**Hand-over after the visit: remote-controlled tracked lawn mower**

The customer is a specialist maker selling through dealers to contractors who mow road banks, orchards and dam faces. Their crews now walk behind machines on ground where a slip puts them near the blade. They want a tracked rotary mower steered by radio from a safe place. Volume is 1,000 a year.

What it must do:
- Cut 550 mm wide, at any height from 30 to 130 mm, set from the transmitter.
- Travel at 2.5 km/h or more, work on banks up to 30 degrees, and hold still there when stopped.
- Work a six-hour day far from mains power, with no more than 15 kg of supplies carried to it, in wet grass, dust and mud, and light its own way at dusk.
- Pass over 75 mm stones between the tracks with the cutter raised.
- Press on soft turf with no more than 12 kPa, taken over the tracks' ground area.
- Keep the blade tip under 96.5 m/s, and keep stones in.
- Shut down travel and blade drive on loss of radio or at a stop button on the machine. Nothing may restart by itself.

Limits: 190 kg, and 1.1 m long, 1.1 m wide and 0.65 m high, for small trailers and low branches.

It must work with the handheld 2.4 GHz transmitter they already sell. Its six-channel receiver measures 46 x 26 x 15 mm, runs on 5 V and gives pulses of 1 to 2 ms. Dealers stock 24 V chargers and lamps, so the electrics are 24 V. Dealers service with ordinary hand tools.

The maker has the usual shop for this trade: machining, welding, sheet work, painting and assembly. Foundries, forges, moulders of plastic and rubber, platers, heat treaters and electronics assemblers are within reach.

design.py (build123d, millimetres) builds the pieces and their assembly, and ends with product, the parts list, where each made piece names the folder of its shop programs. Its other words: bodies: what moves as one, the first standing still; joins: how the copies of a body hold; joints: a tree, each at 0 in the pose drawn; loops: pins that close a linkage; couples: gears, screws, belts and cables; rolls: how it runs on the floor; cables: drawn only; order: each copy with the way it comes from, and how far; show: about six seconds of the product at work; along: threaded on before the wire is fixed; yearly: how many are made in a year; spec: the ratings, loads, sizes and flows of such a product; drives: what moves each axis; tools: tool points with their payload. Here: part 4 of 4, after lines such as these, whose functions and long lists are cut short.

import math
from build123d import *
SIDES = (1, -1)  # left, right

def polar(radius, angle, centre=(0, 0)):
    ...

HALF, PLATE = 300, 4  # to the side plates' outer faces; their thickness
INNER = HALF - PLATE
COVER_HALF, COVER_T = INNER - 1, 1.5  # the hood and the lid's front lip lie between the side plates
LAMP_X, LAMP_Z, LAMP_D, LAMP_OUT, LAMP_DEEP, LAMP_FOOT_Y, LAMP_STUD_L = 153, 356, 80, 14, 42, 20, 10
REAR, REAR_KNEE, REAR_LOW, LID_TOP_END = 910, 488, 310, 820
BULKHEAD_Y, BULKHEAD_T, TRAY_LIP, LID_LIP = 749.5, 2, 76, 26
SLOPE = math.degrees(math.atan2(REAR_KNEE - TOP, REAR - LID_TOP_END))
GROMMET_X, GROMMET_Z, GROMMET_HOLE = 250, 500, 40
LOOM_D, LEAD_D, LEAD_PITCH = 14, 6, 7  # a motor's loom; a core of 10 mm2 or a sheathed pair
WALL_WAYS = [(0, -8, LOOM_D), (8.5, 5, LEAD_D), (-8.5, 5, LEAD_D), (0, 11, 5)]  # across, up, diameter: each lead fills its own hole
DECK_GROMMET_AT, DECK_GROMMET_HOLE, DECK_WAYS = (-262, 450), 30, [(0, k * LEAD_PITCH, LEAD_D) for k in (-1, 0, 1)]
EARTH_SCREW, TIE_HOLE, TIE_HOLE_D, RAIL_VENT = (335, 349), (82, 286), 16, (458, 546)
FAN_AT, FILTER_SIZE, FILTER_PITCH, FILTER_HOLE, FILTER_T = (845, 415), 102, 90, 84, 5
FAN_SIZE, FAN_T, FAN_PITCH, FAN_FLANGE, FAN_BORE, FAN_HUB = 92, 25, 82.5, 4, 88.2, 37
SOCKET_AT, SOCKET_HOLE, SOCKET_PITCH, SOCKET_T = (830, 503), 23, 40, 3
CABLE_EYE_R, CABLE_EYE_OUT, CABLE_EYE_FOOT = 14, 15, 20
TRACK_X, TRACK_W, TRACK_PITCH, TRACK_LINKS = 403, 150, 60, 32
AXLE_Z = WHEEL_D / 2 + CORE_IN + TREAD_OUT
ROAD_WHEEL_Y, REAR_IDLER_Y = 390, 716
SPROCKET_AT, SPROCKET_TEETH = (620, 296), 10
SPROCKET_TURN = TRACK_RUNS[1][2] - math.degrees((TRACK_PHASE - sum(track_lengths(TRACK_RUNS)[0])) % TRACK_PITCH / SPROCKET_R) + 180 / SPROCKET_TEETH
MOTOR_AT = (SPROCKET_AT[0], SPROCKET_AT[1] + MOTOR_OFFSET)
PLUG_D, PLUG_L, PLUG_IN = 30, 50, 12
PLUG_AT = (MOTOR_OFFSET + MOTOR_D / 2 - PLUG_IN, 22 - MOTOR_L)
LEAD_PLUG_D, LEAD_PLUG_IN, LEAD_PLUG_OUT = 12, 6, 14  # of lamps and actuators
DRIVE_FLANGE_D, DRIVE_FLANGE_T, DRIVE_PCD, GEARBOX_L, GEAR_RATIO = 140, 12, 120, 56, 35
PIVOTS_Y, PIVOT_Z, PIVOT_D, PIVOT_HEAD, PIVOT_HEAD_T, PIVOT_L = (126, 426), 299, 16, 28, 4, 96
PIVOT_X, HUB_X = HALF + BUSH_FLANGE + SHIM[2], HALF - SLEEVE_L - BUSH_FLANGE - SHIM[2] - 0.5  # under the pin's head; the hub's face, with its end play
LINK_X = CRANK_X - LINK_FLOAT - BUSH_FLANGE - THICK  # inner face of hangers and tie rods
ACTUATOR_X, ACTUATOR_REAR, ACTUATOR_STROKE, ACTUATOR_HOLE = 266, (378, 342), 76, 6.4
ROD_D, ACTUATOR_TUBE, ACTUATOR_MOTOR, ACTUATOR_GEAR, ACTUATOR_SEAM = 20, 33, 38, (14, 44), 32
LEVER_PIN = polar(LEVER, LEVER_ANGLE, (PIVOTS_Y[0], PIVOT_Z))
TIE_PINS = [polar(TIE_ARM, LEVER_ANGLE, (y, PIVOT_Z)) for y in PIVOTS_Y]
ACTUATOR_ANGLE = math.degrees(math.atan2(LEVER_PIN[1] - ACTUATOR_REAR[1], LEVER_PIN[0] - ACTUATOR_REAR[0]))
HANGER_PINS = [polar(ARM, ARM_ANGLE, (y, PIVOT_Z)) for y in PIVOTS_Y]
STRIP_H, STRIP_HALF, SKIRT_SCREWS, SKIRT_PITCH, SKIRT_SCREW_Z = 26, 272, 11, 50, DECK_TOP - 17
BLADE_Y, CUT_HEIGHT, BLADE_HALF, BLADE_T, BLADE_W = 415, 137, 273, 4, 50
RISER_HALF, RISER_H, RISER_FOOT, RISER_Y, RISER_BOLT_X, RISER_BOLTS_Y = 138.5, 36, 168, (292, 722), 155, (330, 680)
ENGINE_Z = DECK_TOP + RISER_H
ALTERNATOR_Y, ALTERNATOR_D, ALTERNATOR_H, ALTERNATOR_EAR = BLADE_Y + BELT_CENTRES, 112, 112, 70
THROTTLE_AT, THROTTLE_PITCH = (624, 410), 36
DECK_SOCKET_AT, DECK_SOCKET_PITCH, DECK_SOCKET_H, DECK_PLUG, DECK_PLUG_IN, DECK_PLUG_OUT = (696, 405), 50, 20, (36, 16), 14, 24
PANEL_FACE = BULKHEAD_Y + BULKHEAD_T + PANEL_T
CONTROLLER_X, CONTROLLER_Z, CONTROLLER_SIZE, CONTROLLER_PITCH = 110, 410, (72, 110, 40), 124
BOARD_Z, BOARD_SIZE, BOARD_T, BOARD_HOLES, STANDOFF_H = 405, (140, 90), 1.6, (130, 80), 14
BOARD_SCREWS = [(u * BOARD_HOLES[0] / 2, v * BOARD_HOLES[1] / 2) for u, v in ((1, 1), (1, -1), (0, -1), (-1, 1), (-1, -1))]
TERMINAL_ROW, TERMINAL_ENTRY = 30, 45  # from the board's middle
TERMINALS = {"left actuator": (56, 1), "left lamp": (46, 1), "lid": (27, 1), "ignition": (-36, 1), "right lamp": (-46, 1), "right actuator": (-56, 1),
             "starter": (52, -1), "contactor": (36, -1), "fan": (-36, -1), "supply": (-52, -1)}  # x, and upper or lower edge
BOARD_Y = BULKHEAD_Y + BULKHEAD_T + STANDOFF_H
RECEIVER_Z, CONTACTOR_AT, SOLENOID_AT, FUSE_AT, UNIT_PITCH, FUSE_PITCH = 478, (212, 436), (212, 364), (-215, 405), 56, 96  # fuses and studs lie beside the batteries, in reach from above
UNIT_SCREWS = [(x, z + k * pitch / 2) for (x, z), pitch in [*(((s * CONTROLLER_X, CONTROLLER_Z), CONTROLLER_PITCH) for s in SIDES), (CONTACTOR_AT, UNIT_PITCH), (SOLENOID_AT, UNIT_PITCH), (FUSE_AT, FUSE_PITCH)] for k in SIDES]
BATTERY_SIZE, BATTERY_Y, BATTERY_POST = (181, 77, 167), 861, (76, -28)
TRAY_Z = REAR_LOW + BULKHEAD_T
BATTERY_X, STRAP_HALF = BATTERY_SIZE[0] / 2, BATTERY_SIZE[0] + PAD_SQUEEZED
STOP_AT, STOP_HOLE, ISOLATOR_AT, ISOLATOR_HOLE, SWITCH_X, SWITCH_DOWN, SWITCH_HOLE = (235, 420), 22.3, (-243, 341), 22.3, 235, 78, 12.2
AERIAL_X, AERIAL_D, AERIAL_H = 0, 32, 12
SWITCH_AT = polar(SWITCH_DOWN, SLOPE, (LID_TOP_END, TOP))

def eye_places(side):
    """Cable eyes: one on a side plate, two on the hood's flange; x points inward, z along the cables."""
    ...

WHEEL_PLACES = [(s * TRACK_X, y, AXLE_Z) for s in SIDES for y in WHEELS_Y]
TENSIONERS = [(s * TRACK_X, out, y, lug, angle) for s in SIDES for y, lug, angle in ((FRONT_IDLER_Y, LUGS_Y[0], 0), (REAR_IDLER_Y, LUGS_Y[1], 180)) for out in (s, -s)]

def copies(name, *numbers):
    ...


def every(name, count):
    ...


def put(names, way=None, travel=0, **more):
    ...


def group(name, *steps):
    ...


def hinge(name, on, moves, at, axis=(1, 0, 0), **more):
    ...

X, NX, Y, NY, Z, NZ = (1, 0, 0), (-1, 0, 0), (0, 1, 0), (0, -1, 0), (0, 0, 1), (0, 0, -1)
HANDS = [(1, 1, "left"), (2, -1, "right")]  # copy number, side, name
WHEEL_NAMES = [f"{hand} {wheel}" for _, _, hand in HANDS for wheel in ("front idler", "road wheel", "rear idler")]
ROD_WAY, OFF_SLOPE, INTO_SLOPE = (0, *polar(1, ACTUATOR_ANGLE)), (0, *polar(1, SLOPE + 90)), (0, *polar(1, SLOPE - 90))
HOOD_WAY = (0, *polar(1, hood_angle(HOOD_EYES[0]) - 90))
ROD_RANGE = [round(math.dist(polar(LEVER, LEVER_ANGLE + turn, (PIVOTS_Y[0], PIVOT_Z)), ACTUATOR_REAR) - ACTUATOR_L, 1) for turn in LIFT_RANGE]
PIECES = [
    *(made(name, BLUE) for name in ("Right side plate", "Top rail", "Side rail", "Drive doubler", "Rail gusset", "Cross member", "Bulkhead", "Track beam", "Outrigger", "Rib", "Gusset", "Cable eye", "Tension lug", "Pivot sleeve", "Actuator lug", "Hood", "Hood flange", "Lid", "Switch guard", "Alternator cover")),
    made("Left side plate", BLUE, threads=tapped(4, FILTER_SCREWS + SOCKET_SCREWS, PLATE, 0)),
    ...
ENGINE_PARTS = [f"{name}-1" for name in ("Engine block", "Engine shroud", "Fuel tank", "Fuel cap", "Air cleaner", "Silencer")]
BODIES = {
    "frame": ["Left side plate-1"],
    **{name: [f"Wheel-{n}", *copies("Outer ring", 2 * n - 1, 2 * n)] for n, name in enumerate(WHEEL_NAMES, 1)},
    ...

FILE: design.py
# Welds are MIG fillets; the mesh is tacked, the rest pins are stud welded, and the sleeves' seams in the side plates are dressed flush. Receiver and pads stick by their own adhesive.
JOINS = [["Baffle-1", "Deck-1", "weld"], ["Vent mesh-1", "Hood-1", "weld"], ["Receiver-1", "Control panel-1", "glue"], ["Deck grommet-1", "Bulkhead-1", "snap"],
         ["Switch guard-1", "Lid-1", "weld"], ["Switch guard-2", "Bulkhead-1", "weld"], ["Deck plug-1", "Deck socket-1", "press"],
         *([hanger, "Deck-1", "weld"] for hanger in every("Hanger", 4)), *([nut, "Bulkhead-1", "press"] for nut in every("Clinch nut", 6)), *([post, "Control panel-1", "press"] for post in every("Standoff", len(BOARD_SCREWS))),
         *([nut, "Deck-1", "press"] for nut in every("Hatch nut", 6)), *([nut, "Riser-1", "press"] for nut in every("Cover nut", 4)),
         *([pad, "Battery strap-1", "glue"] for pad in ("Battery pad-1", *every("Side pad", 6))), *([f"Eye grommet-{k}", f"Cable eye-{k}", "snap"] for k in range(1, 7))]
for n, s, hand in HANDS:
    pair, four = (2 * n - 1, 2 * n), range(4 * n - 3, 4 * n + 1)
    JOINS += [[copy, f"{hand.title()} side plate-1", "weld"] for copy in (f"Top rail-{n}", f"Side rail-{n}", f"Drive doubler-{n}", *copies("Rest pin", *pair), "Bulkhead-1", f"Rib-{n}", f"Gusset-{n}", *every("Cross member", 2), *copies("Outrigger", *pair), *copies("Pivot sleeve", *pair), f"Cable eye-{3 * n - 2}")]
    JOINS += [[copy, f"Track beam-{n}", "weld"] for copy in (f"Rib-{n}", *copies("Outrigger", *pair), *copies("Tension lug", *four))]
    JOINS += [[copy, f"Side rail-{n}", "weld"] for copy in ("Cross member-1", f"Drive doubler-{n}", f"Rail gusset-{n}", f"Actuator lug-{n}", *copies("Pivot sleeve", *pair))]
    JOINS += [[f"Fork cheek-{n}", f"Push lever-{n}", "weld"], [f"Lug cheek-{n}", f"Actuator lug-{n}", "weld"], [f"Hood flange-{n}", "Hood-1", "weld"], [f"Wall grommet-{n}", "Bulkhead-1", "snap"]]
    JOINS += [[f"Gusset-{n}", f"Outrigger-{2 * n}", "weld"], *([eye, f"Hood flange-{n}", "weld"] for eye in copies("Cable eye", 3 * n - 1, 3 * n)), *([f"Hood nut-{k}", f"Hood flange-{n}", "press"] for k in range(5 * n - 4, 5 * n + 1))]
    JOINS += [[f"Push lever-{n}", f"Crank hub-{pair[0]}", "weld"], ["Cross tube-1", f"Bell crank-{pair[0]}", "weld"], [f"Drive doubler-{n}", "Bulkhead-1", "weld"], [f"Rail gusset-{n}", f"Drive doubler-{n}", "weld"]]
    JOINS += [[f"Motor plug-{n}", f"Drive motor-{n}", "press"], [f"Lamp plug-{n}", f"Lamp housing-{n}", "press"], *([f"Actuator {name}-{n}", f"Actuator housing-{n}", "press"] for name in ("cap", "motor", "plug"))]
    JOINS += [[f"Hood plug-{n}", f"Hood socket-{n}", "press"], [f"Hood socket-{n}", f"Eye grommet-{3 * n - 1}", "press"], [f"Lamp lens-{n}", f"Lamp housing-{n}", "glue"]]
    JOINS += [[f"Link bush-{k}", eye, "press"] for k, eye in zip(four, (f"Tie rod-{n}", f"Tie rod-{n}", *copies("Hanger", *pair)))]
    for k in pair:
        JOINS += [[f"Bell crank-{k}", f"Crank hub-{k}", "weld"], [f"Spring pin-{k}", f"Crank hub-{k}", "press"], *([bush, f"Pivot sleeve-{k}", "press"] for bush in copies("Pivot bush", 2 * k - 1, 2 * k))]
JOINS += [[f"Outer ring-{k}", f"Wheel-{(k + 1) // 2}", "press"] for k in range(1, 13)]

# What is set and then locked (idlers, alternator), the switches and the throttle stand in one position, without a joint
JOINTS = [
    *(hinge(name, "frame", name, at) for name, at in zip(WHEEL_NAMES, WHEEL_PLACES)),
    hinge("lift shaft", "frame", "lift shaft", (0, PIVOTS_Y[0], PIVOT_Z)),
    hinge("deck hanger", "lift shaft", "deck", (0, *HANGER_PINS[0])),
    hinge("blade", "deck", "blade", (0, BLADE_Y, ENGINE_Z), Z),
    hinge("alternator", "deck", "alternator rotor", (0, ALTERNATOR_Y, ENGINE_Z), Z),
    hinge("fan", "frame", "fan rotor", (FAN_T / 2 - INNER, *FAN_AT)),
]
LOOPS, COUPLES, DRIVES = [], [{"follows": "alternator", "drive": "blade", "between": ["Alternator pulley-1", "Engine pulley-1"], "belt": "Belt-1"}], [
    {"joint": "blade", "by": ["Engine block-1", "Crankshaft-1"], "rated": 14, "peak": 15, "speed": 2800 * 6},
    {"joint": "fan", "by": ["Fan frame-1", "Fan rotor-1"], "rated": 0.005, "peak": 0.01, "speed": 2900 * 6}]
for n, s, hand in HANDS:
    JOINTS += [hinge(f"{hand} sprocket", "frame", f"{hand} sprocket", (s * TRACK_X, *SPROCKET_AT)),
               hinge(f"{hand} rotor", "frame", f"{hand} rotor", (s * HALF, *MOTOR_AT)),
               hinge(f"{hand} rear crank", "frame", f"{hand} rear crank", (s * HUB_X, PIVOTS_Y[1], PIVOT_Z)),
               hinge(f"{hand} tie rod", "lift shaft", f"{hand} tie rod", (s * LINK_X, *TIE_PINS[0])),
               hinge(f"{hand} actuator", "frame", f"{hand} actuator", (s * ACTUATOR_X, *ACTUATOR_REAR)),
               {"name": f"{hand} lift", "type": "slide", "on": f"{hand} actuator", "moves": f"{hand} rod", "at": [s * ACTUATOR_X, *LEVER_PIN], "axis": list(ROD_WAY), "range": ROD_RANGE}]
    LOOPS += [{"between": bodies, "at": [s * x, *pin], "axis": list(X)} for bodies, x, pin in (
        ([f"{hand} tie rod", f"{hand} rear crank"], LINK_X, TIE_PINS[1]), (["deck", f"{hand} rear crank"], LINK_X, HANGER_PINS[1]), ([f"{hand} rod", "lift shaft"], ACTUATOR_X, LEVER_PIN))]
    COUPLES += [{"follows": f"{hand} rotor", "drive": f"{hand} sprocket", "ratio": -GEAR_RATIO, "between": [f"Drive rotor-{n}", f"Output shaft-{n}"], "unit": True},
                *({"follows": WHEEL_NAMES[k - 1], "drive": f"{hand} sprocket", "between": [f"Wheel-{k}", f"Sprocket-{n}"], "belt": f"Track-{n}"} for k in range(3 * n - 2, 3 * n + 1))]
    DRIVES += [{"joint": f"{hand} sprocket", "by": [f"Drive motor-{n}", f"Drive rotor-{n}"], "rated": 50, "peak": 82, "speed": round(3000 * 6 / GEAR_RATIO), "brake": True},
               {"joint": f"{hand} lift", "by": [f"Actuator housing-{n}", f"Actuator rod-{n}"], "rated": 1500, "peak": 1500, "speed": 6, "brake": True}]


def side_steps(n, s, hand):
    out, inward, pair = (s, 0, 0), (-s, 0, 0), (2 * n - 1, 2 * n)
    return [
        group(f"{hand} beam", put(f"Track beam-{n}"), put(copies("Tension lug", 4 * n - 3, 4 * n - 1), out, 30), put(copies("Tension lug", 4 * n - 2, 4 * n), inward, 30)),
        group(f"{hand} side", put(f"{hand.title()} side plate-1"), put([f"Top rail-{n}", f"Side rail-{n}", *copies("Rest pin", *pair)], inward, 40), put(f"Drive doubler-{n}", inward, 40), put(f"Rail gusset-{n}", inward, 30), put(copies("Pivot sleeve", *pair), out, 50), put(f"Actuator lug-{n}", Z, 30), put(f"Lug cheek-{n}", inward, 30),
              put(copies("Outrigger", *pair), out, 30), put(f"@{hand} beam", out, 60), put([f"Rib-{n}", f"Gusset-{n}"], Z, 40), put(f"Cable eye-{3 * n - 2}", inward, 30))]


def wheel_steps(k):
    left, right = 2 * k - 1, 2 * k
    return [group(WHEEL_NAMES[k - 1], put(f"Wheel-{k}"), put([f"Inner ring-{left}", f"Outer ring-{left}"], X, 30), put(f"Axle-{k}", NX, 80), put([f"Inner ring-{right}", f"Outer ring-{right}"], NX, 30),
                  put(f"Axle spacer-{left}", X, 20), put(f"Axle spacer-{right}", NX, 20)), put(f"@{WHEEL_NAMES[k - 1]}", NZ, 130)]


def tensioner_steps(k, out, angle):
    """The eye bolt enters its lug with one nut and washer on it; the others follow."""
    end, first, second = (NY, 2 * k - 1, 2 * k) if angle == 0 else (Y, 2 * k, 2 * k - 1)
    tip = (0, -end[1], 0)
    return [group(f"tensioner {k}", put(f"Eye bolt-{k}"), put(f"Tension nut-{first}", tip, 50), put(f"Tension washer-{first}", tip, 45)), put(f"Idler washer-{k}", (out, 0, 0), 20), put(f"@tensioner {k}", end, 60),
            put(f"Idler bolt-{k}", (out, 0, 0), 50), *(put(f"Tension {name}-{second}", path=[[0, 32 * tip[1], 0], [0, 0, -130]]) for name in ("washer", "nut"))]


def gear_steps(n, s, hand):
    out, inward = (s, 0, 0), (-s, 0, 0)
    unit = [*(f"{name}-{n}" for name in ("Drive motor", "Drive rotor", "Drive brake", "Gearbox", "Output shaft", "Output seal")), *copies("Output bearing", 2 * n - 1, 2 * n)]
    return [put(unit, out, 130), put(copies("Drive screw", *range(4 * n - 3, 4 * n + 1)), path=[[-140 * s, 0, 0], [0, 0, 300]]), put(f"Sprocket key-{n}", (0, *polar(1, SPROCKET_TURN)), 20),
            put(f"Sprocket-{n}", out, 70), put(f"Sprocket washer-{n}", out, 20), put(f"Sprocket bolt-{n}", out, 30)]


def crank_steps(n, s, hand):
    out, inward, front, rear = (s, 0, 0), (-s, 0, 0), 2 * n - 1, 2 * n
    return [put(copies("Pivot bush", 4 * n - 3, 4 * n - 1), out, 20), put(copies("Pivot bush", 4 * n - 2, 4 * n), inward, 20),
            group(f"{hand} front crank", put(f"Crank hub-{front}"), put(f"Bell crank-{front}", inward, 50), put(f"Push lever-{n}", out, 20), put(f"Fork cheek-{n}", out, 30)),
            group(f"{hand} rear crank", put(f"Crank hub-{rear}"), put(f"Bell crank-{rear}", inward, 50)),
            group(f"{hand} tie rod", put(f"Tie rod-{n}"), put(copies("Link bush", 4 * n - 3, 4 * n - 2), out, 20))]


def link_steps(s, numbers):
    """The nuts are held behind the cranks while the screws go in."""
    return [put(copies("Link sleeve", *numbers), (-s, 0, 0), 20), put(copies("Link nut", *numbers), Z, 250), put(copies("Link screw", *numbers), (-s, 0, 0), 35)]


def lift_steps(n, s, hand):
    out, inward, pair = (s, 0, 0), (-s, 0, 0), (2 * n - 1, 2 * n)
    return [put(f"@{hand} rear crank", inward, 60), put(copies("Pivot shim", 4 * n - 2, 4 * n), NZ, 60), put(copies("Pivot shim", 4 * n - 3, 4 * n - 1), out, 20), put(copies("Pivot pin", *pair), out, 105),
            put(copies("Spring pin", *pair), NY, 32), put(f"@{hand} tie rod", inward, 30), *link_steps(s, (4 * n - 3, 4 * n - 2))]


def actuator_steps(n, s, hand):
    return [put(f"Clevis washer-{n + 2}", Z, 250), put([f"Actuator {name}-{n}" for name in ("housing", "cap", "motor", "rod")], Z, 250), put(f"Clevis washer-{n}", NY, 120),
            put(f"Clevis pin-{n}", (s, 0, 0), 60), put(f"Clevis pin-{n + 2}", path=[[-100 * s, 0, 0], [0, 0, 250]]),
            put(f"Pin clip-{n}", NY, 30), put(f"Pin clip-{n + 2}", Z, 45), put(f"Actuator plug-{n}", path=[[0, *polar(-12, ACTUATOR_ANGLE)], [0, 0, 60], [-70 * s, 0, 0], [0, 0, 200]])]


FRONT_ROW, REAR_ROW = range(1, SKIRT_SCREWS + 1), range(SKIRT_SCREWS + 1, 2 * SKIRT_SCREWS + 1)
# Screws in tapped holes, and the link nuts, take medium thread locker. Belt and tracks are endless and are worked over their slack wheels
ORDER = [
    *(step for hand in HANDS for step in side_steps(*hand)),
    group("bulkhead", put("Bulkhead-1"), put(copies("Clinch nut", 1, 2, 3), Y, 10), put(copies("Clinch nut", 4, 5, 6), NY, 10), put("Switch guard-2", Y, 20)),
    put("@right side"), put(every("Cross member", 2), X, 60), put("@bulkhead", X, 60), put("@left side", X, 80),
    put("Earth screw-1", X, 20), put("Earth nut-1", NX, 10),
    *(step for k in range(1, 7) for step in wheel_steps(k)),
    put(copies("Axle washer", 1, 3), X, 20), put(copies("Axle washer", 2, 4), NX, 20), put(copies("Axle bolt", 1, 3), X, 30), put(copies("Axle bolt", 2, 4), NX, 30),
    *(step for k, (x, out, y, lug, angle) in enumerate(TENSIONERS, 1) for step in tensioner_steps(k, out, angle)),
    *(step for hand in HANDS for step in gear_steps(*hand)),
    group("controls", put("Control panel-1"), put(every("Standoff", len(BOARD_SCREWS)), NY, 20), put(["Relay board-1", "Contactor-1", "Starter solenoid-1", "Fuse box-1", "Receiver-1", *every("Motor controller", 2)], Y, 60),
          put(every("Board screw", len(BOARD_SCREWS)) + every("Unit screw", len(UNIT_SCREWS)), Y, 60)),
    put("@controls", path=[[0, 20, 0], [0, 0, 240]]), put(every("Panel screw", 4), NY, 20), put([*every("Wall grommet", 2), "Deck grommet-1"], NY, 20), *(put(f"Eye grommet-{3 * n - 2}", path=[[0, 10, 0], [-60 * s, 0, 0], [0, 0, 80]]) for n, s, hand in HANDS), put(every("Motor plug", 2), Z, 200),
    *(step for hand in HANDS for step in crank_steps(*hand)),
    group("lift shaft", put("Cross tube-1"), put("@left front crank", X, 30), put("@right front crank", NX, 30)),
    put("@lift shaft", Z, 300),
    *(step for hand in HANDS for step in lift_steps(*hand)),
    group("deck", put("Deck-1"), put("Baffle-1", NZ, 110), put(every("Hanger", 4), Z, 30), put(every("Hatch nut", 6), Z, 10), put(copies("Link bush", 3, 4), X, 20), put(copies("Link bush", 7, 8), NX, 20),
          *(step for n, out, inward, row in ((1, NY, Y, FRONT_ROW), (2, Y, NY, REAR_ROW)) for step in (
              put(f"Skirt-{n}", out, 20), put(f"Skirt strip-{n}", out, 20), put(copies("Skirt screw", *row), out, 30), put(copies("Skirt nut", *row), inward, 12)))),
    put("@deck", NZ, 300), *link_steps(1, (3, 4)), *link_steps(-1, (7, 8)),
    *(step for hand in HANDS for step in actuator_steps(*hand)),
    group("alternator cover", put("Alternator cover-1"), put(["Throttle lever-1", "Deck socket-1"], NX, 20), put(every("Throttle screw", 2) + every("Deck socket screw", 2), X, 20)),
    group("power unit", put("Riser-1"), put(copies("Cover nut", 1, 2), NX, 10), put(copies("Cover nut", 3, 4), X, 10), put([*ENGINE_PARTS, "Crankshaft-1"], Z, 100), put(["Alternator-1", "Alternator rotor-1"], Z, 40), put(every("Engine bolt", 3) + every("Alternator bolt", 2), NZ, 40), put(every("Alternator nut", 2), Z, 120),
          put(["Crankshaft key-1", "Alternator key-1"], X, 12), put(["Engine pulley-1", "Alternator pulley-1"], NZ, 90), put("Pulley screw-1", X, 15), put("Pulley washer-1", NZ, 20), put("Pulley bolt-1", NZ, 20), put("Belt-1", in_place="wound"),
          put("@alternator cover", Y, 200), put(copies("Cover screw", 1, 2), X, 20), put(copies("Cover screw", 3, 4), NX, 20)),
    put("@power unit", Z, 400), put(every("Riser bolt", 4), NZ, 30), put(every("Riser nut", 4), Z, 15), put("Deck plug-1", path=[[-20, 0, 0], [0, 0, 200]]),
    put("Belt hatch-1", NZ, 110), put(every("Hatch bolt", 6), NZ, 20),
    put("Blade boss-1", NZ, 120), put("Blade-1", NZ, 30), put(["Blade washer-1", *every("Blade screw", 2)], NZ, 20), put("Blade bolt-1", NZ, 70),
    put(every("Track", 2), in_place="wound"),
    put(["Fan frame-1", "Fan rotor-1"], X, 30), put(every("Fan screw", 4), NX, 40), put(every("Fan nut", 4), X, 10),
    put(["Air filter-1", "Charging socket-1"], X, 30), put(every("Filter screw", 4) + every("Socket screw", 2), X, 20),
    put(["Isolator-1", "Isolator key-1"], NY, 45), put("Isolator nut-1", Y, 45),
    group("strap", put("Battery strap-1"), put("Battery pad-1", NZ, 200), *(put(f"Side pad-{k}", path=[[10 * v for v in way], [0, 0, -200]]) for k, way in enumerate((NX, NY, Y, X, NY, Y), 1))),
    put("Battery-1", Z, 260), put("Battery-2", Z, 260), put("@strap", Z, 260), put(every("Strap bolt", 2), NZ, 30), put(every("Strap nut", 2), Z, 15),
    group("lid", put("Lid-1"), put("Switch guard-1", Y, 20), put("Stop button-1", Y, 20), put("Stop nut-1", NY, 20), put("Stop contacts-1", NY, 20),
          put("Lamp switch-1", INTO_SLOPE, 35), put(["Switch nut-1", "Aerial-1"], OFF_SLOPE, 35), put("Aerial nut-1", INTO_SLOPE, 20)),
    put("@lid", Z, 260), put(copies("Lid screw", 1, 2, 3), NY, 15), put(copies("Lid screw", 4, 5, 6), Y, 15),
    group("hood", put("Hood-1"), put("Vent mesh-1", NZ, 60), put("Hood flange-1", X, 20), put("Hood flange-2", NX, 20), put(copies("Cable eye", 2, 3), NX, 20), put(copies("Cable eye", 5, 6), X, 20),
          *(put(copies("Hood nut", *range(5 * n - 4, 5 * n + 1)), path=[[-40 * s, 0, 0], [0, 60, -10], [0, 400, 0]]) for n, s, hand in HANDS),
          *(put([f"Lamp {name}-{n}" for name in ("housing", "reflector", "lens")], Y, 70) for n in (1, 2)), put(every("Lamp nut", 2), NZ, 20), put(copies("Eye grommet", 2, 3, 5, 6), path=[[0, 10, 3], [0, 0, -300]]),
          put(every("Hood socket", 2), HOOD_WAY, 30), put(every("Lamp plug", 2), Y, 12)),

    put("@hood", Z, 300), put(every("Hood screw", 5), X, 20), put(copies("Hood screw", *range(6, 11)), NX, 20),
    *(put(f"Hood plug-{n}", path=[[12 * v for v in HOOD_WAY], [-40 * s, 0, 0], [0, 100, 0], [0, 0, 100]]) for n, s, hand in HANDS),
]


def cable(d, colour, *corners):
    """Straight runs between corners (x, y, z, and the body if it isn't the frame), joined by bends of a little over three diameters."""
    points, bodies = [Vector(c[:3]) for c in corners], [c[3] if len(c) > 3 else "frame" for c in corners]
    ways = [(b - a).normalized() for a, b in zip(points, points[1:])]
    through = [(bodies[0], points[0], ways[0])]
    for body, point, before, after in zip(bodies[1:], points[1:], ways, ways[1:]):
        reach = 3.2 * d * math.tan(math.radians(before.get_angle(after)) / 2)
        through += [(body, point - before * reach, before), (body, point + after * reach, after)]
    through.append((bodies[-1], points[-1], ways[-1]))
    return {"d": d, "finish": f"{colour} rubber", "through": [[body, [round(v, 2) for v in point], [round(v, 3) for v in way]] for body, point, way in through]}


def from_board(name, z):
    """Out of its plug on the relay board, and straight on to that height."""
    x, edge = TERMINALS[name]
    return [(x, BOARD_Y + BOARD_T + 4, at) for at in (BOARD_Z + edge * TERMINAL_ENTRY, z)]


def through_wall(side, way, behind, ahead):
    outward, up, d = WALL_WAYS[way]
    return [(side * (GROMMET_X + outward), BULKHEAD_Y + y, GROMMET_Z + up) for y in (behind, -ahead)]


def on_deck(*corners):
    return [(*c, "deck") for c in corners]


def pole(k):
    """Where a pole of the deck's connector lies along y, from the rear."""
    return DECK_SOCKET_AT[0] + (1.5 - k) * LEAD_PITCH


def to_deck(k, z):
    """One of the four leads to the deck: down in a loop that has slack for the lowest cut, and into its plug."""
    x, tail = DECK_GROMMET_AT[0], -RISER_HALF - COVER_T - DECK_SOCKET_H - DECK_PLUG_OUT
    return [(x, pole(k), z), *on_deck((x, pole(k), 335), (tail - 24, pole(k), 335), (tail - 24, pole(k), DECK_SOCKET_AT[1]), (tail, pole(k), DECK_SOCKET_AT[1]))]


def deck_lead(k, y):
    z = DECK_GROMMET_AT[1] + DECK_WAYS[k][1]
    return [(DECK_GROMMET_AT[0], y, z), *to_deck(k, z)]


def under_cover(k, x, *corners):
    """From the back of the deck's socket, with slack to lay the cover aside."""
    return on_deck((8 - RISER_HALF - COVER_T, pole(k), DECK_SOCKET_AT[1]), (x, pole(k), DECK_SOCKET_AT[1]), *corners)


def at_eye(side, k, inward, up, *reaches):
    """On the line through a cable eye, so far behind it."""
    return [tuple((eye_places(side)[k] * Pos(CABLE_EYE_OUT + inward, side * up, reach)).position) for reach in reaches]


# The ways of the cables
POST_X, POST_Y, POST_Z = BATTERY_X + BATTERY_POST[0], BATTERY_Y + BATTERY_POST[1], TRAY_Z + BATTERY_SIZE[2] + 4
STUD_Y, UNIT_Y, CONTROLLER_TOP = PANEL_FACE + 48, PANEL_FACE + 18, CONTROLLER_Z + CONTROLLER_SIZE[1] / 2
FUSE_TOP, FUSE_FOOT, FUSE_INNER, FUSE_OUTER = FUSE_AT[1] + 41, FUSE_AT[1] - 41, FUSE_AT[0] + 22, FUSE_AT[0] - 22
ISOLATOR_IN, ISOLATOR_OUT = ((ISOLATOR_AT[0] + k * 12, REAR - COVER_T - BULKHEAD_T - 44, ISOLATOR_AT[1]) for k in SIDES)
CABLES = [
    cable(7.5, "black", (8, POST_Y, POST_Z), (-8, POST_Y, POST_Z)),  # between the batteries
    cable(7.5, "red", (-POST_X - 7, POST_Y, POST_Z), (-204, POST_Y, POST_Z), (-204, UNIT_Y, 474), (-204, UNIT_Y, FUSE_TOP)),  # plus to the main fuse
    cable(7.5, "red", (ISOLATOR_IN[0], UNIT_Y, FUSE_FOOT), (ISOLATOR_IN[0], UNIT_Y, 338), ISOLATOR_IN),  # main fuse to isolator
    cable(7.5, "red", ISOLATOR_OUT, (ISOLATOR_OUT[0], 814, 322), (224, 812, 322), (224, STUD_Y, 360)),  # isolator to the starter solenoid
    cable(7.5, "red", (224, STUD_Y, 368), (223, STUD_Y, 431)),  # on to the contactor
    cable(LEAD_D, "red", (196, STUD_Y, 436), (180, STUD_Y, 436), (160, UNIT_Y, 436), (146, UNIT_Y, 436)),  # contactor to left controller
    cable(LEAD_D, "red", (201, STUD_Y, 441), (201, STUD_Y, 476), (60, STUD_Y + 4, 480), (-86, 784, 492), (-86, 784, CONTROLLER_TOP)),  # contactor to right controller
    cable(LEAD_D, "black", (POST_X, POST_Y - 3.5, POST_Z + 4), (POST_X, POST_Y - 3.5, 508), (100, 782, 508), (100, 782, CONTROLLER_TOP)),  # minus to left controller
    cable(LEAD_D, "black", (POST_X, POST_Y + 3.5, POST_Z + 4), (POST_X, POST_Y + 3.5, 520), (-100, 782, 520), (-100, 782, CONTROLLER_TOP)),  # minus to right controller
    cable(LEAD_D, "black", (POST_X - 7, POST_Y, POST_Z), (125, POST_Y, 491), (-115, 810, 491), (-170, 816, 395), (-170, UNIT_Y - 2, 395), (FUSE_INNER, UNIT_Y - 2, 395)),  # minus to the fuse box's return bar
    cable(LEAD_D, "red", (ISOLATOR_OUT[0], 867, ISOLATOR_OUT[2] + 5), (ISOLATOR_OUT[0], 867, 468), (-226, UNIT_Y, 468), (-226, UNIT_Y, FUSE_TOP)),  # isolator to the board's fuse
    cable(LEAD_D, "black", (276, *SOCKET_AT), (225, *SOCKET_AT), (185, 876, 490), (-130, 876, 490), (-170, 812, 496), (-170, UNIT_Y, 432), (FUSE_INNER, UNIT_Y, 432)),  # charging socket to fuse box
    cable(LEAD_D, "black", *from_board("supply", 338), (-203, UNIT_Y, 338), (-203, UNIT_Y, FUSE_FOOT)),  # fuse box to relay board
    cable(4, "black", *from_board("fan", 316), (-283, 775, 316), (-283, FAN_AT[0], 316), (-283, FAN_AT[0], 369.2)),  # fan
    cable(3, "black", *from_board("contactor", 330), (176, 780, 330), (176, 780, 425), (194, 780, 425)),  # contactor's coil
    cable(3, "black", *from_board("starter", 336), (165, 770, 336), (165, 770, 364), (195, 770, 364)),  # solenoid's coil
    cable(LEAD_D, "black", *from_board("lid", 500), (66, 810, 456), (190, 816, 456), (230, 835, STOP_AT[1]), (230, 863, STOP_AT[1])),  # both contacts of the stop button, and the lamp switch
    cable(4, "black", (240, 863, 430), (240, 835, 430), (SWITCH_X, *polar(-50, SLOPE + 90, SWITCH_AT)), (SWITCH_X, *polar(-27.5, SLOPE + 90, SWITCH_AT))),  # on to the lamp switch
    cable(4, "grey", (0, BOARD_Y + BOARD_T + 2, RECEIVER_Z - 13), (0, BOARD_Y + BOARD_T + 2, BOARD_Z + 38)),  # receiver to relay board
    cable(3, "grey", (0, PANEL_FACE + 15, RECEIVER_Z), (0, 785, RECEIVER_Z), (0, 790, 535), (90, 835, 530), (20, 830, 507), (AERIAL_X, *polar(-27, SLOPE + 90, SWITCH_AT)), (AERIAL_X, *polar(-10, SLOPE + 90, SWITCH_AT))),  # receiver to aerial, slack for the lid
    cable(LEAD_D, "green", (292, EARTH_SCREW[0], EARTH_SCREW[1] + 4), (292, EARTH_SCREW[0], 440), (290, 420, 455), *at_eye(1, 0, -3.2, -2.4, -24, 24), *through_wall(1, 1, 64, 40)[::-1],
          (215, POST_Y, POST_Z), (POST_X + 7, POST_Y, POST_Z)),  # frame to minus
    cable(LEAD_D, "red", (FUSE_OUTER, 774, 395), (DECK_GROMMET_AT[0], 774, 395), *deck_lead(0, 774)),  # the alternator's fuse to the deck's plug
    cable(LEAD_D, "black", (FUSE_OUTER, 782, 380), (DECK_GROMMET_AT[0], 782, 380), *deck_lead(1, 782)),  # return bar to the deck's plug
    cable(LEAD_D, "red", (200, STUD_Y, 360), (200, 800, 330), (-150, 792, 324), (DECK_GROMMET_AT[0], 790, 324), *deck_lead(2, 790)),  # starter solenoid to the deck's plug
    cable(LEAD_D, "black", *from_board("ignition", 545), (-170, 815, 540), *through_wall(-1, 1, 66, 14), *to_deck(3, GROMMET_Z + WALL_WAYS[1][1])),  # ignition, grounded to stop, and the core that holds the flywheel brake off
    cable(LEAD_D, "red", *under_cover(0, -75, (-60, 700, 390), (-20, 705, 390), (-20, 676, 390))),  # alternator
    cable(LEAD_D, "black", *under_cover(1, -92, (-80, 620, 405), (-30, 540, 340), (-30, BLADE_Y + 86, 340))),  # engine's block
    cable(LEAD_D, "red", *under_cover(2, -102, (-100, 600, 405), (-104, 540, 345), (-104, BLADE_Y + 30, 345))),  # starter motor
    cable(LEAD_D, "black", *under_cover(3, -112, (-112, 610, 420), (-15, 575, 375), (-15, BLADE_Y + 86, 375))),  # ignition and flywheel brake
    cable(LEAD_D, "black", *on_deck((0, ALTERNATOR_Y - 54, 325), (0, 575, 325), (40, 550, 325), (25, 520, 325), (25, BLADE_Y + 86, 325))),  # alternator's case to the block, slack for its swing
    cable(5, "black", *on_deck((-153, THROTTLE_AT[0] - 30, 400), (-153, 560, 400), (-150, 520, 378), (-148, 380, 378), (-130, 355, 378), (-130, BLADE_Y - 85, 378))),  # Bowden cable of the throttle
]
for n, s, hand in HANDS:
    plug, motor_x = polar(-ACTUATOR_MOTOR, ACTUATOR_ANGLE + 90, polar(ACTUATOR_GEAR[0] - LEAD_PLUG_OUT, ACTUATOR_ANGLE, ACTUATOR_REAR)), s * (HALF + PLUG_AT[1])
    CABLES += [
        cable(3, "grey", (s * 10, 762, RECEIVER_Z + 13), (s * 10, 762, 504), (s * 80, 764, 504), (s * 80, 764, CONTROLLER_TOP)),  # receiver to controller
        cable(LOOM_D, "black", (s * 128, 780, CONTROLLER_TOP), (s * 128, 780, 522), *through_wall(s, 0, 60, 40), (motor_x, MOTOR_AT[0], 492), (motor_x, MOTOR_AT[0], SPROCKET_AT[1] + PLUG_AT[0] + PLUG_L)),  # phases, Hall sensors and brake
        cable(LEAD_D, "black", *from_board(f"{hand} actuator", 520), (s * 130, 762, 522), *through_wall(s, 2, 26, 60), *at_eye(s, 0, 3.2, -2.4, 24, -24), (s * 272, 450, 440),
              (s * ACTUATOR_X, *polar(-30, ACTUATOR_ANGLE, plug), f"{hand} actuator"), (s * ACTUATOR_X, *plug, f"{hand} actuator")),  # actuator
        cable(5, "black", *from_board(f"{hand} lamp", 532), (s * 190, 770, 532), *through_wall(s, 3, 34, 30), *at_eye(s, 0, 0, 3.6, 24, -24), (s * 279, 390, 522), *at_eye(s, 1, 0, 0, 44, 2 * LEAD_PLUG_OUT)),  # to the hood's plug
        cable(5, "black", *at_eye(s, 1, 0, 0, -LEAD_PLUG_OUT, -30), *at_eye(s, 2, 0, 0, 14, -14), (s * 250, 70, 430), (s * LAMP_X, 90, LAMP_Z), (s * LAMP_X, LAMP_DEEP + LEAD_PLUG_OUT, LAMP_Z))]  # lamp

product = {
    "name": "Remote-controlled tracked mower",
    "yearly": 1000,
    "pieces": {name: entry for piece in PIECES for name, entry in piece.items()},
    "bodies": BODIES,
    "joins": JOINS,
    "joints": JOINTS,
    "loops": LOOPS,
    "couples": COUPLES,
    "drives": DRIVES,
    "tools": [{"on": "Blade-1", "at": [0, BLADE_Y, CUT_HEIGHT], "payload_kg": 0}],
    # Rail 24 V: two 12 V 20 Ah batteries in series. On their side of the isolator: main fuse 100 A, the alternator (28 V 40 A, fuse 50 A, 10 mm2), the charging socket (fuse 10 A).
    #   Behind the isolator, 16 and 10 mm2: the solenoid and the starter motor (about 60 A, only while the contactor is open), the contactor, and the board's fuse. The frame's bond is 10 mm2 too.
    #   Behind the contactor, 10 mm2: two controllers of 40 A, each with one loom of 3 x 6 mm2 and 7 thin cores for its motor's phases, Hall sensors and brake. With the board that is 86 A at most.
    #   Starter, alternator and flywheel brake return by the engine's block and its own lead. Each thin cable has all the cores of its unit and is drawn as one, and the board's plugs as their cables' ends
    #   Behind a 10 A fuse, 1.5 mm2: the relay board. Two relays reverse both actuators (1.5 A, each behind its own resetting fuse; their limit switches are inside); one each feeds the lamps (2 x 0.75 A,
    #   through the lamp switch), the solenoid's coil (1.5 A) and the contactor's coil (0.3 A); one, of two poles, holds the flywheel brake off (0.5 A), and grounds the ignition when it drops, as it does without power or radio. The fan (0.13 A) runs with the board.
    # Rail 5 V, 0.2 A: the board's regulator feeds its controller and the receiver, whose pulses go to both motor controllers and to the board.
    # Stop button: one contact opens the contactor's coil, so the drives lose power and their brakes close; the other drops every relay, so lift and engine stop.
    #   After a stop, a loss of radio or switching on, the contactor stays open and the ignition grounded until the transmitter's engine switch has been turned off and on again.
    "cables": CABLES,
    "order": ORDER,
    "rolls": {"along": list(NY), "wheels": [[f"{hand} sprocket", f"Sprocket-{n}"] for n, s, hand in HANDS]},
    "show": [{"light": True, "seconds": 0.5}, {"move": {"left lift": -50, "blade": -720}, "seconds": 2}, {"move": {"roll": 600, "blade": -2880}, "seconds": 2.5, "steady": True}, {"move": {"left lift": 0, "blade": -3600}, "seconds": 1.5}],
    "spec": {"grams": 150000, "volts": 24, "loads": [load for n, s, hand in HANDS for load in (
        {"joint": f"{hand} sprocket", "newton_metres": 82}, {"on": f"Sprocket-{n}", "newtons": 1650, "way": [0, -0.6, -0.8], "at": [s * TRACK_X, *SPROCKET_AT]},
        {"joint": f"{hand} lift", "newtons": 1500}, {"on": f"Track beam-{n}", "newtons": 500, "way": [s, 0, 0], "at": [s * TRACK_X, ROAD_WHEEL_Y, AXLE_Z]})]},
}
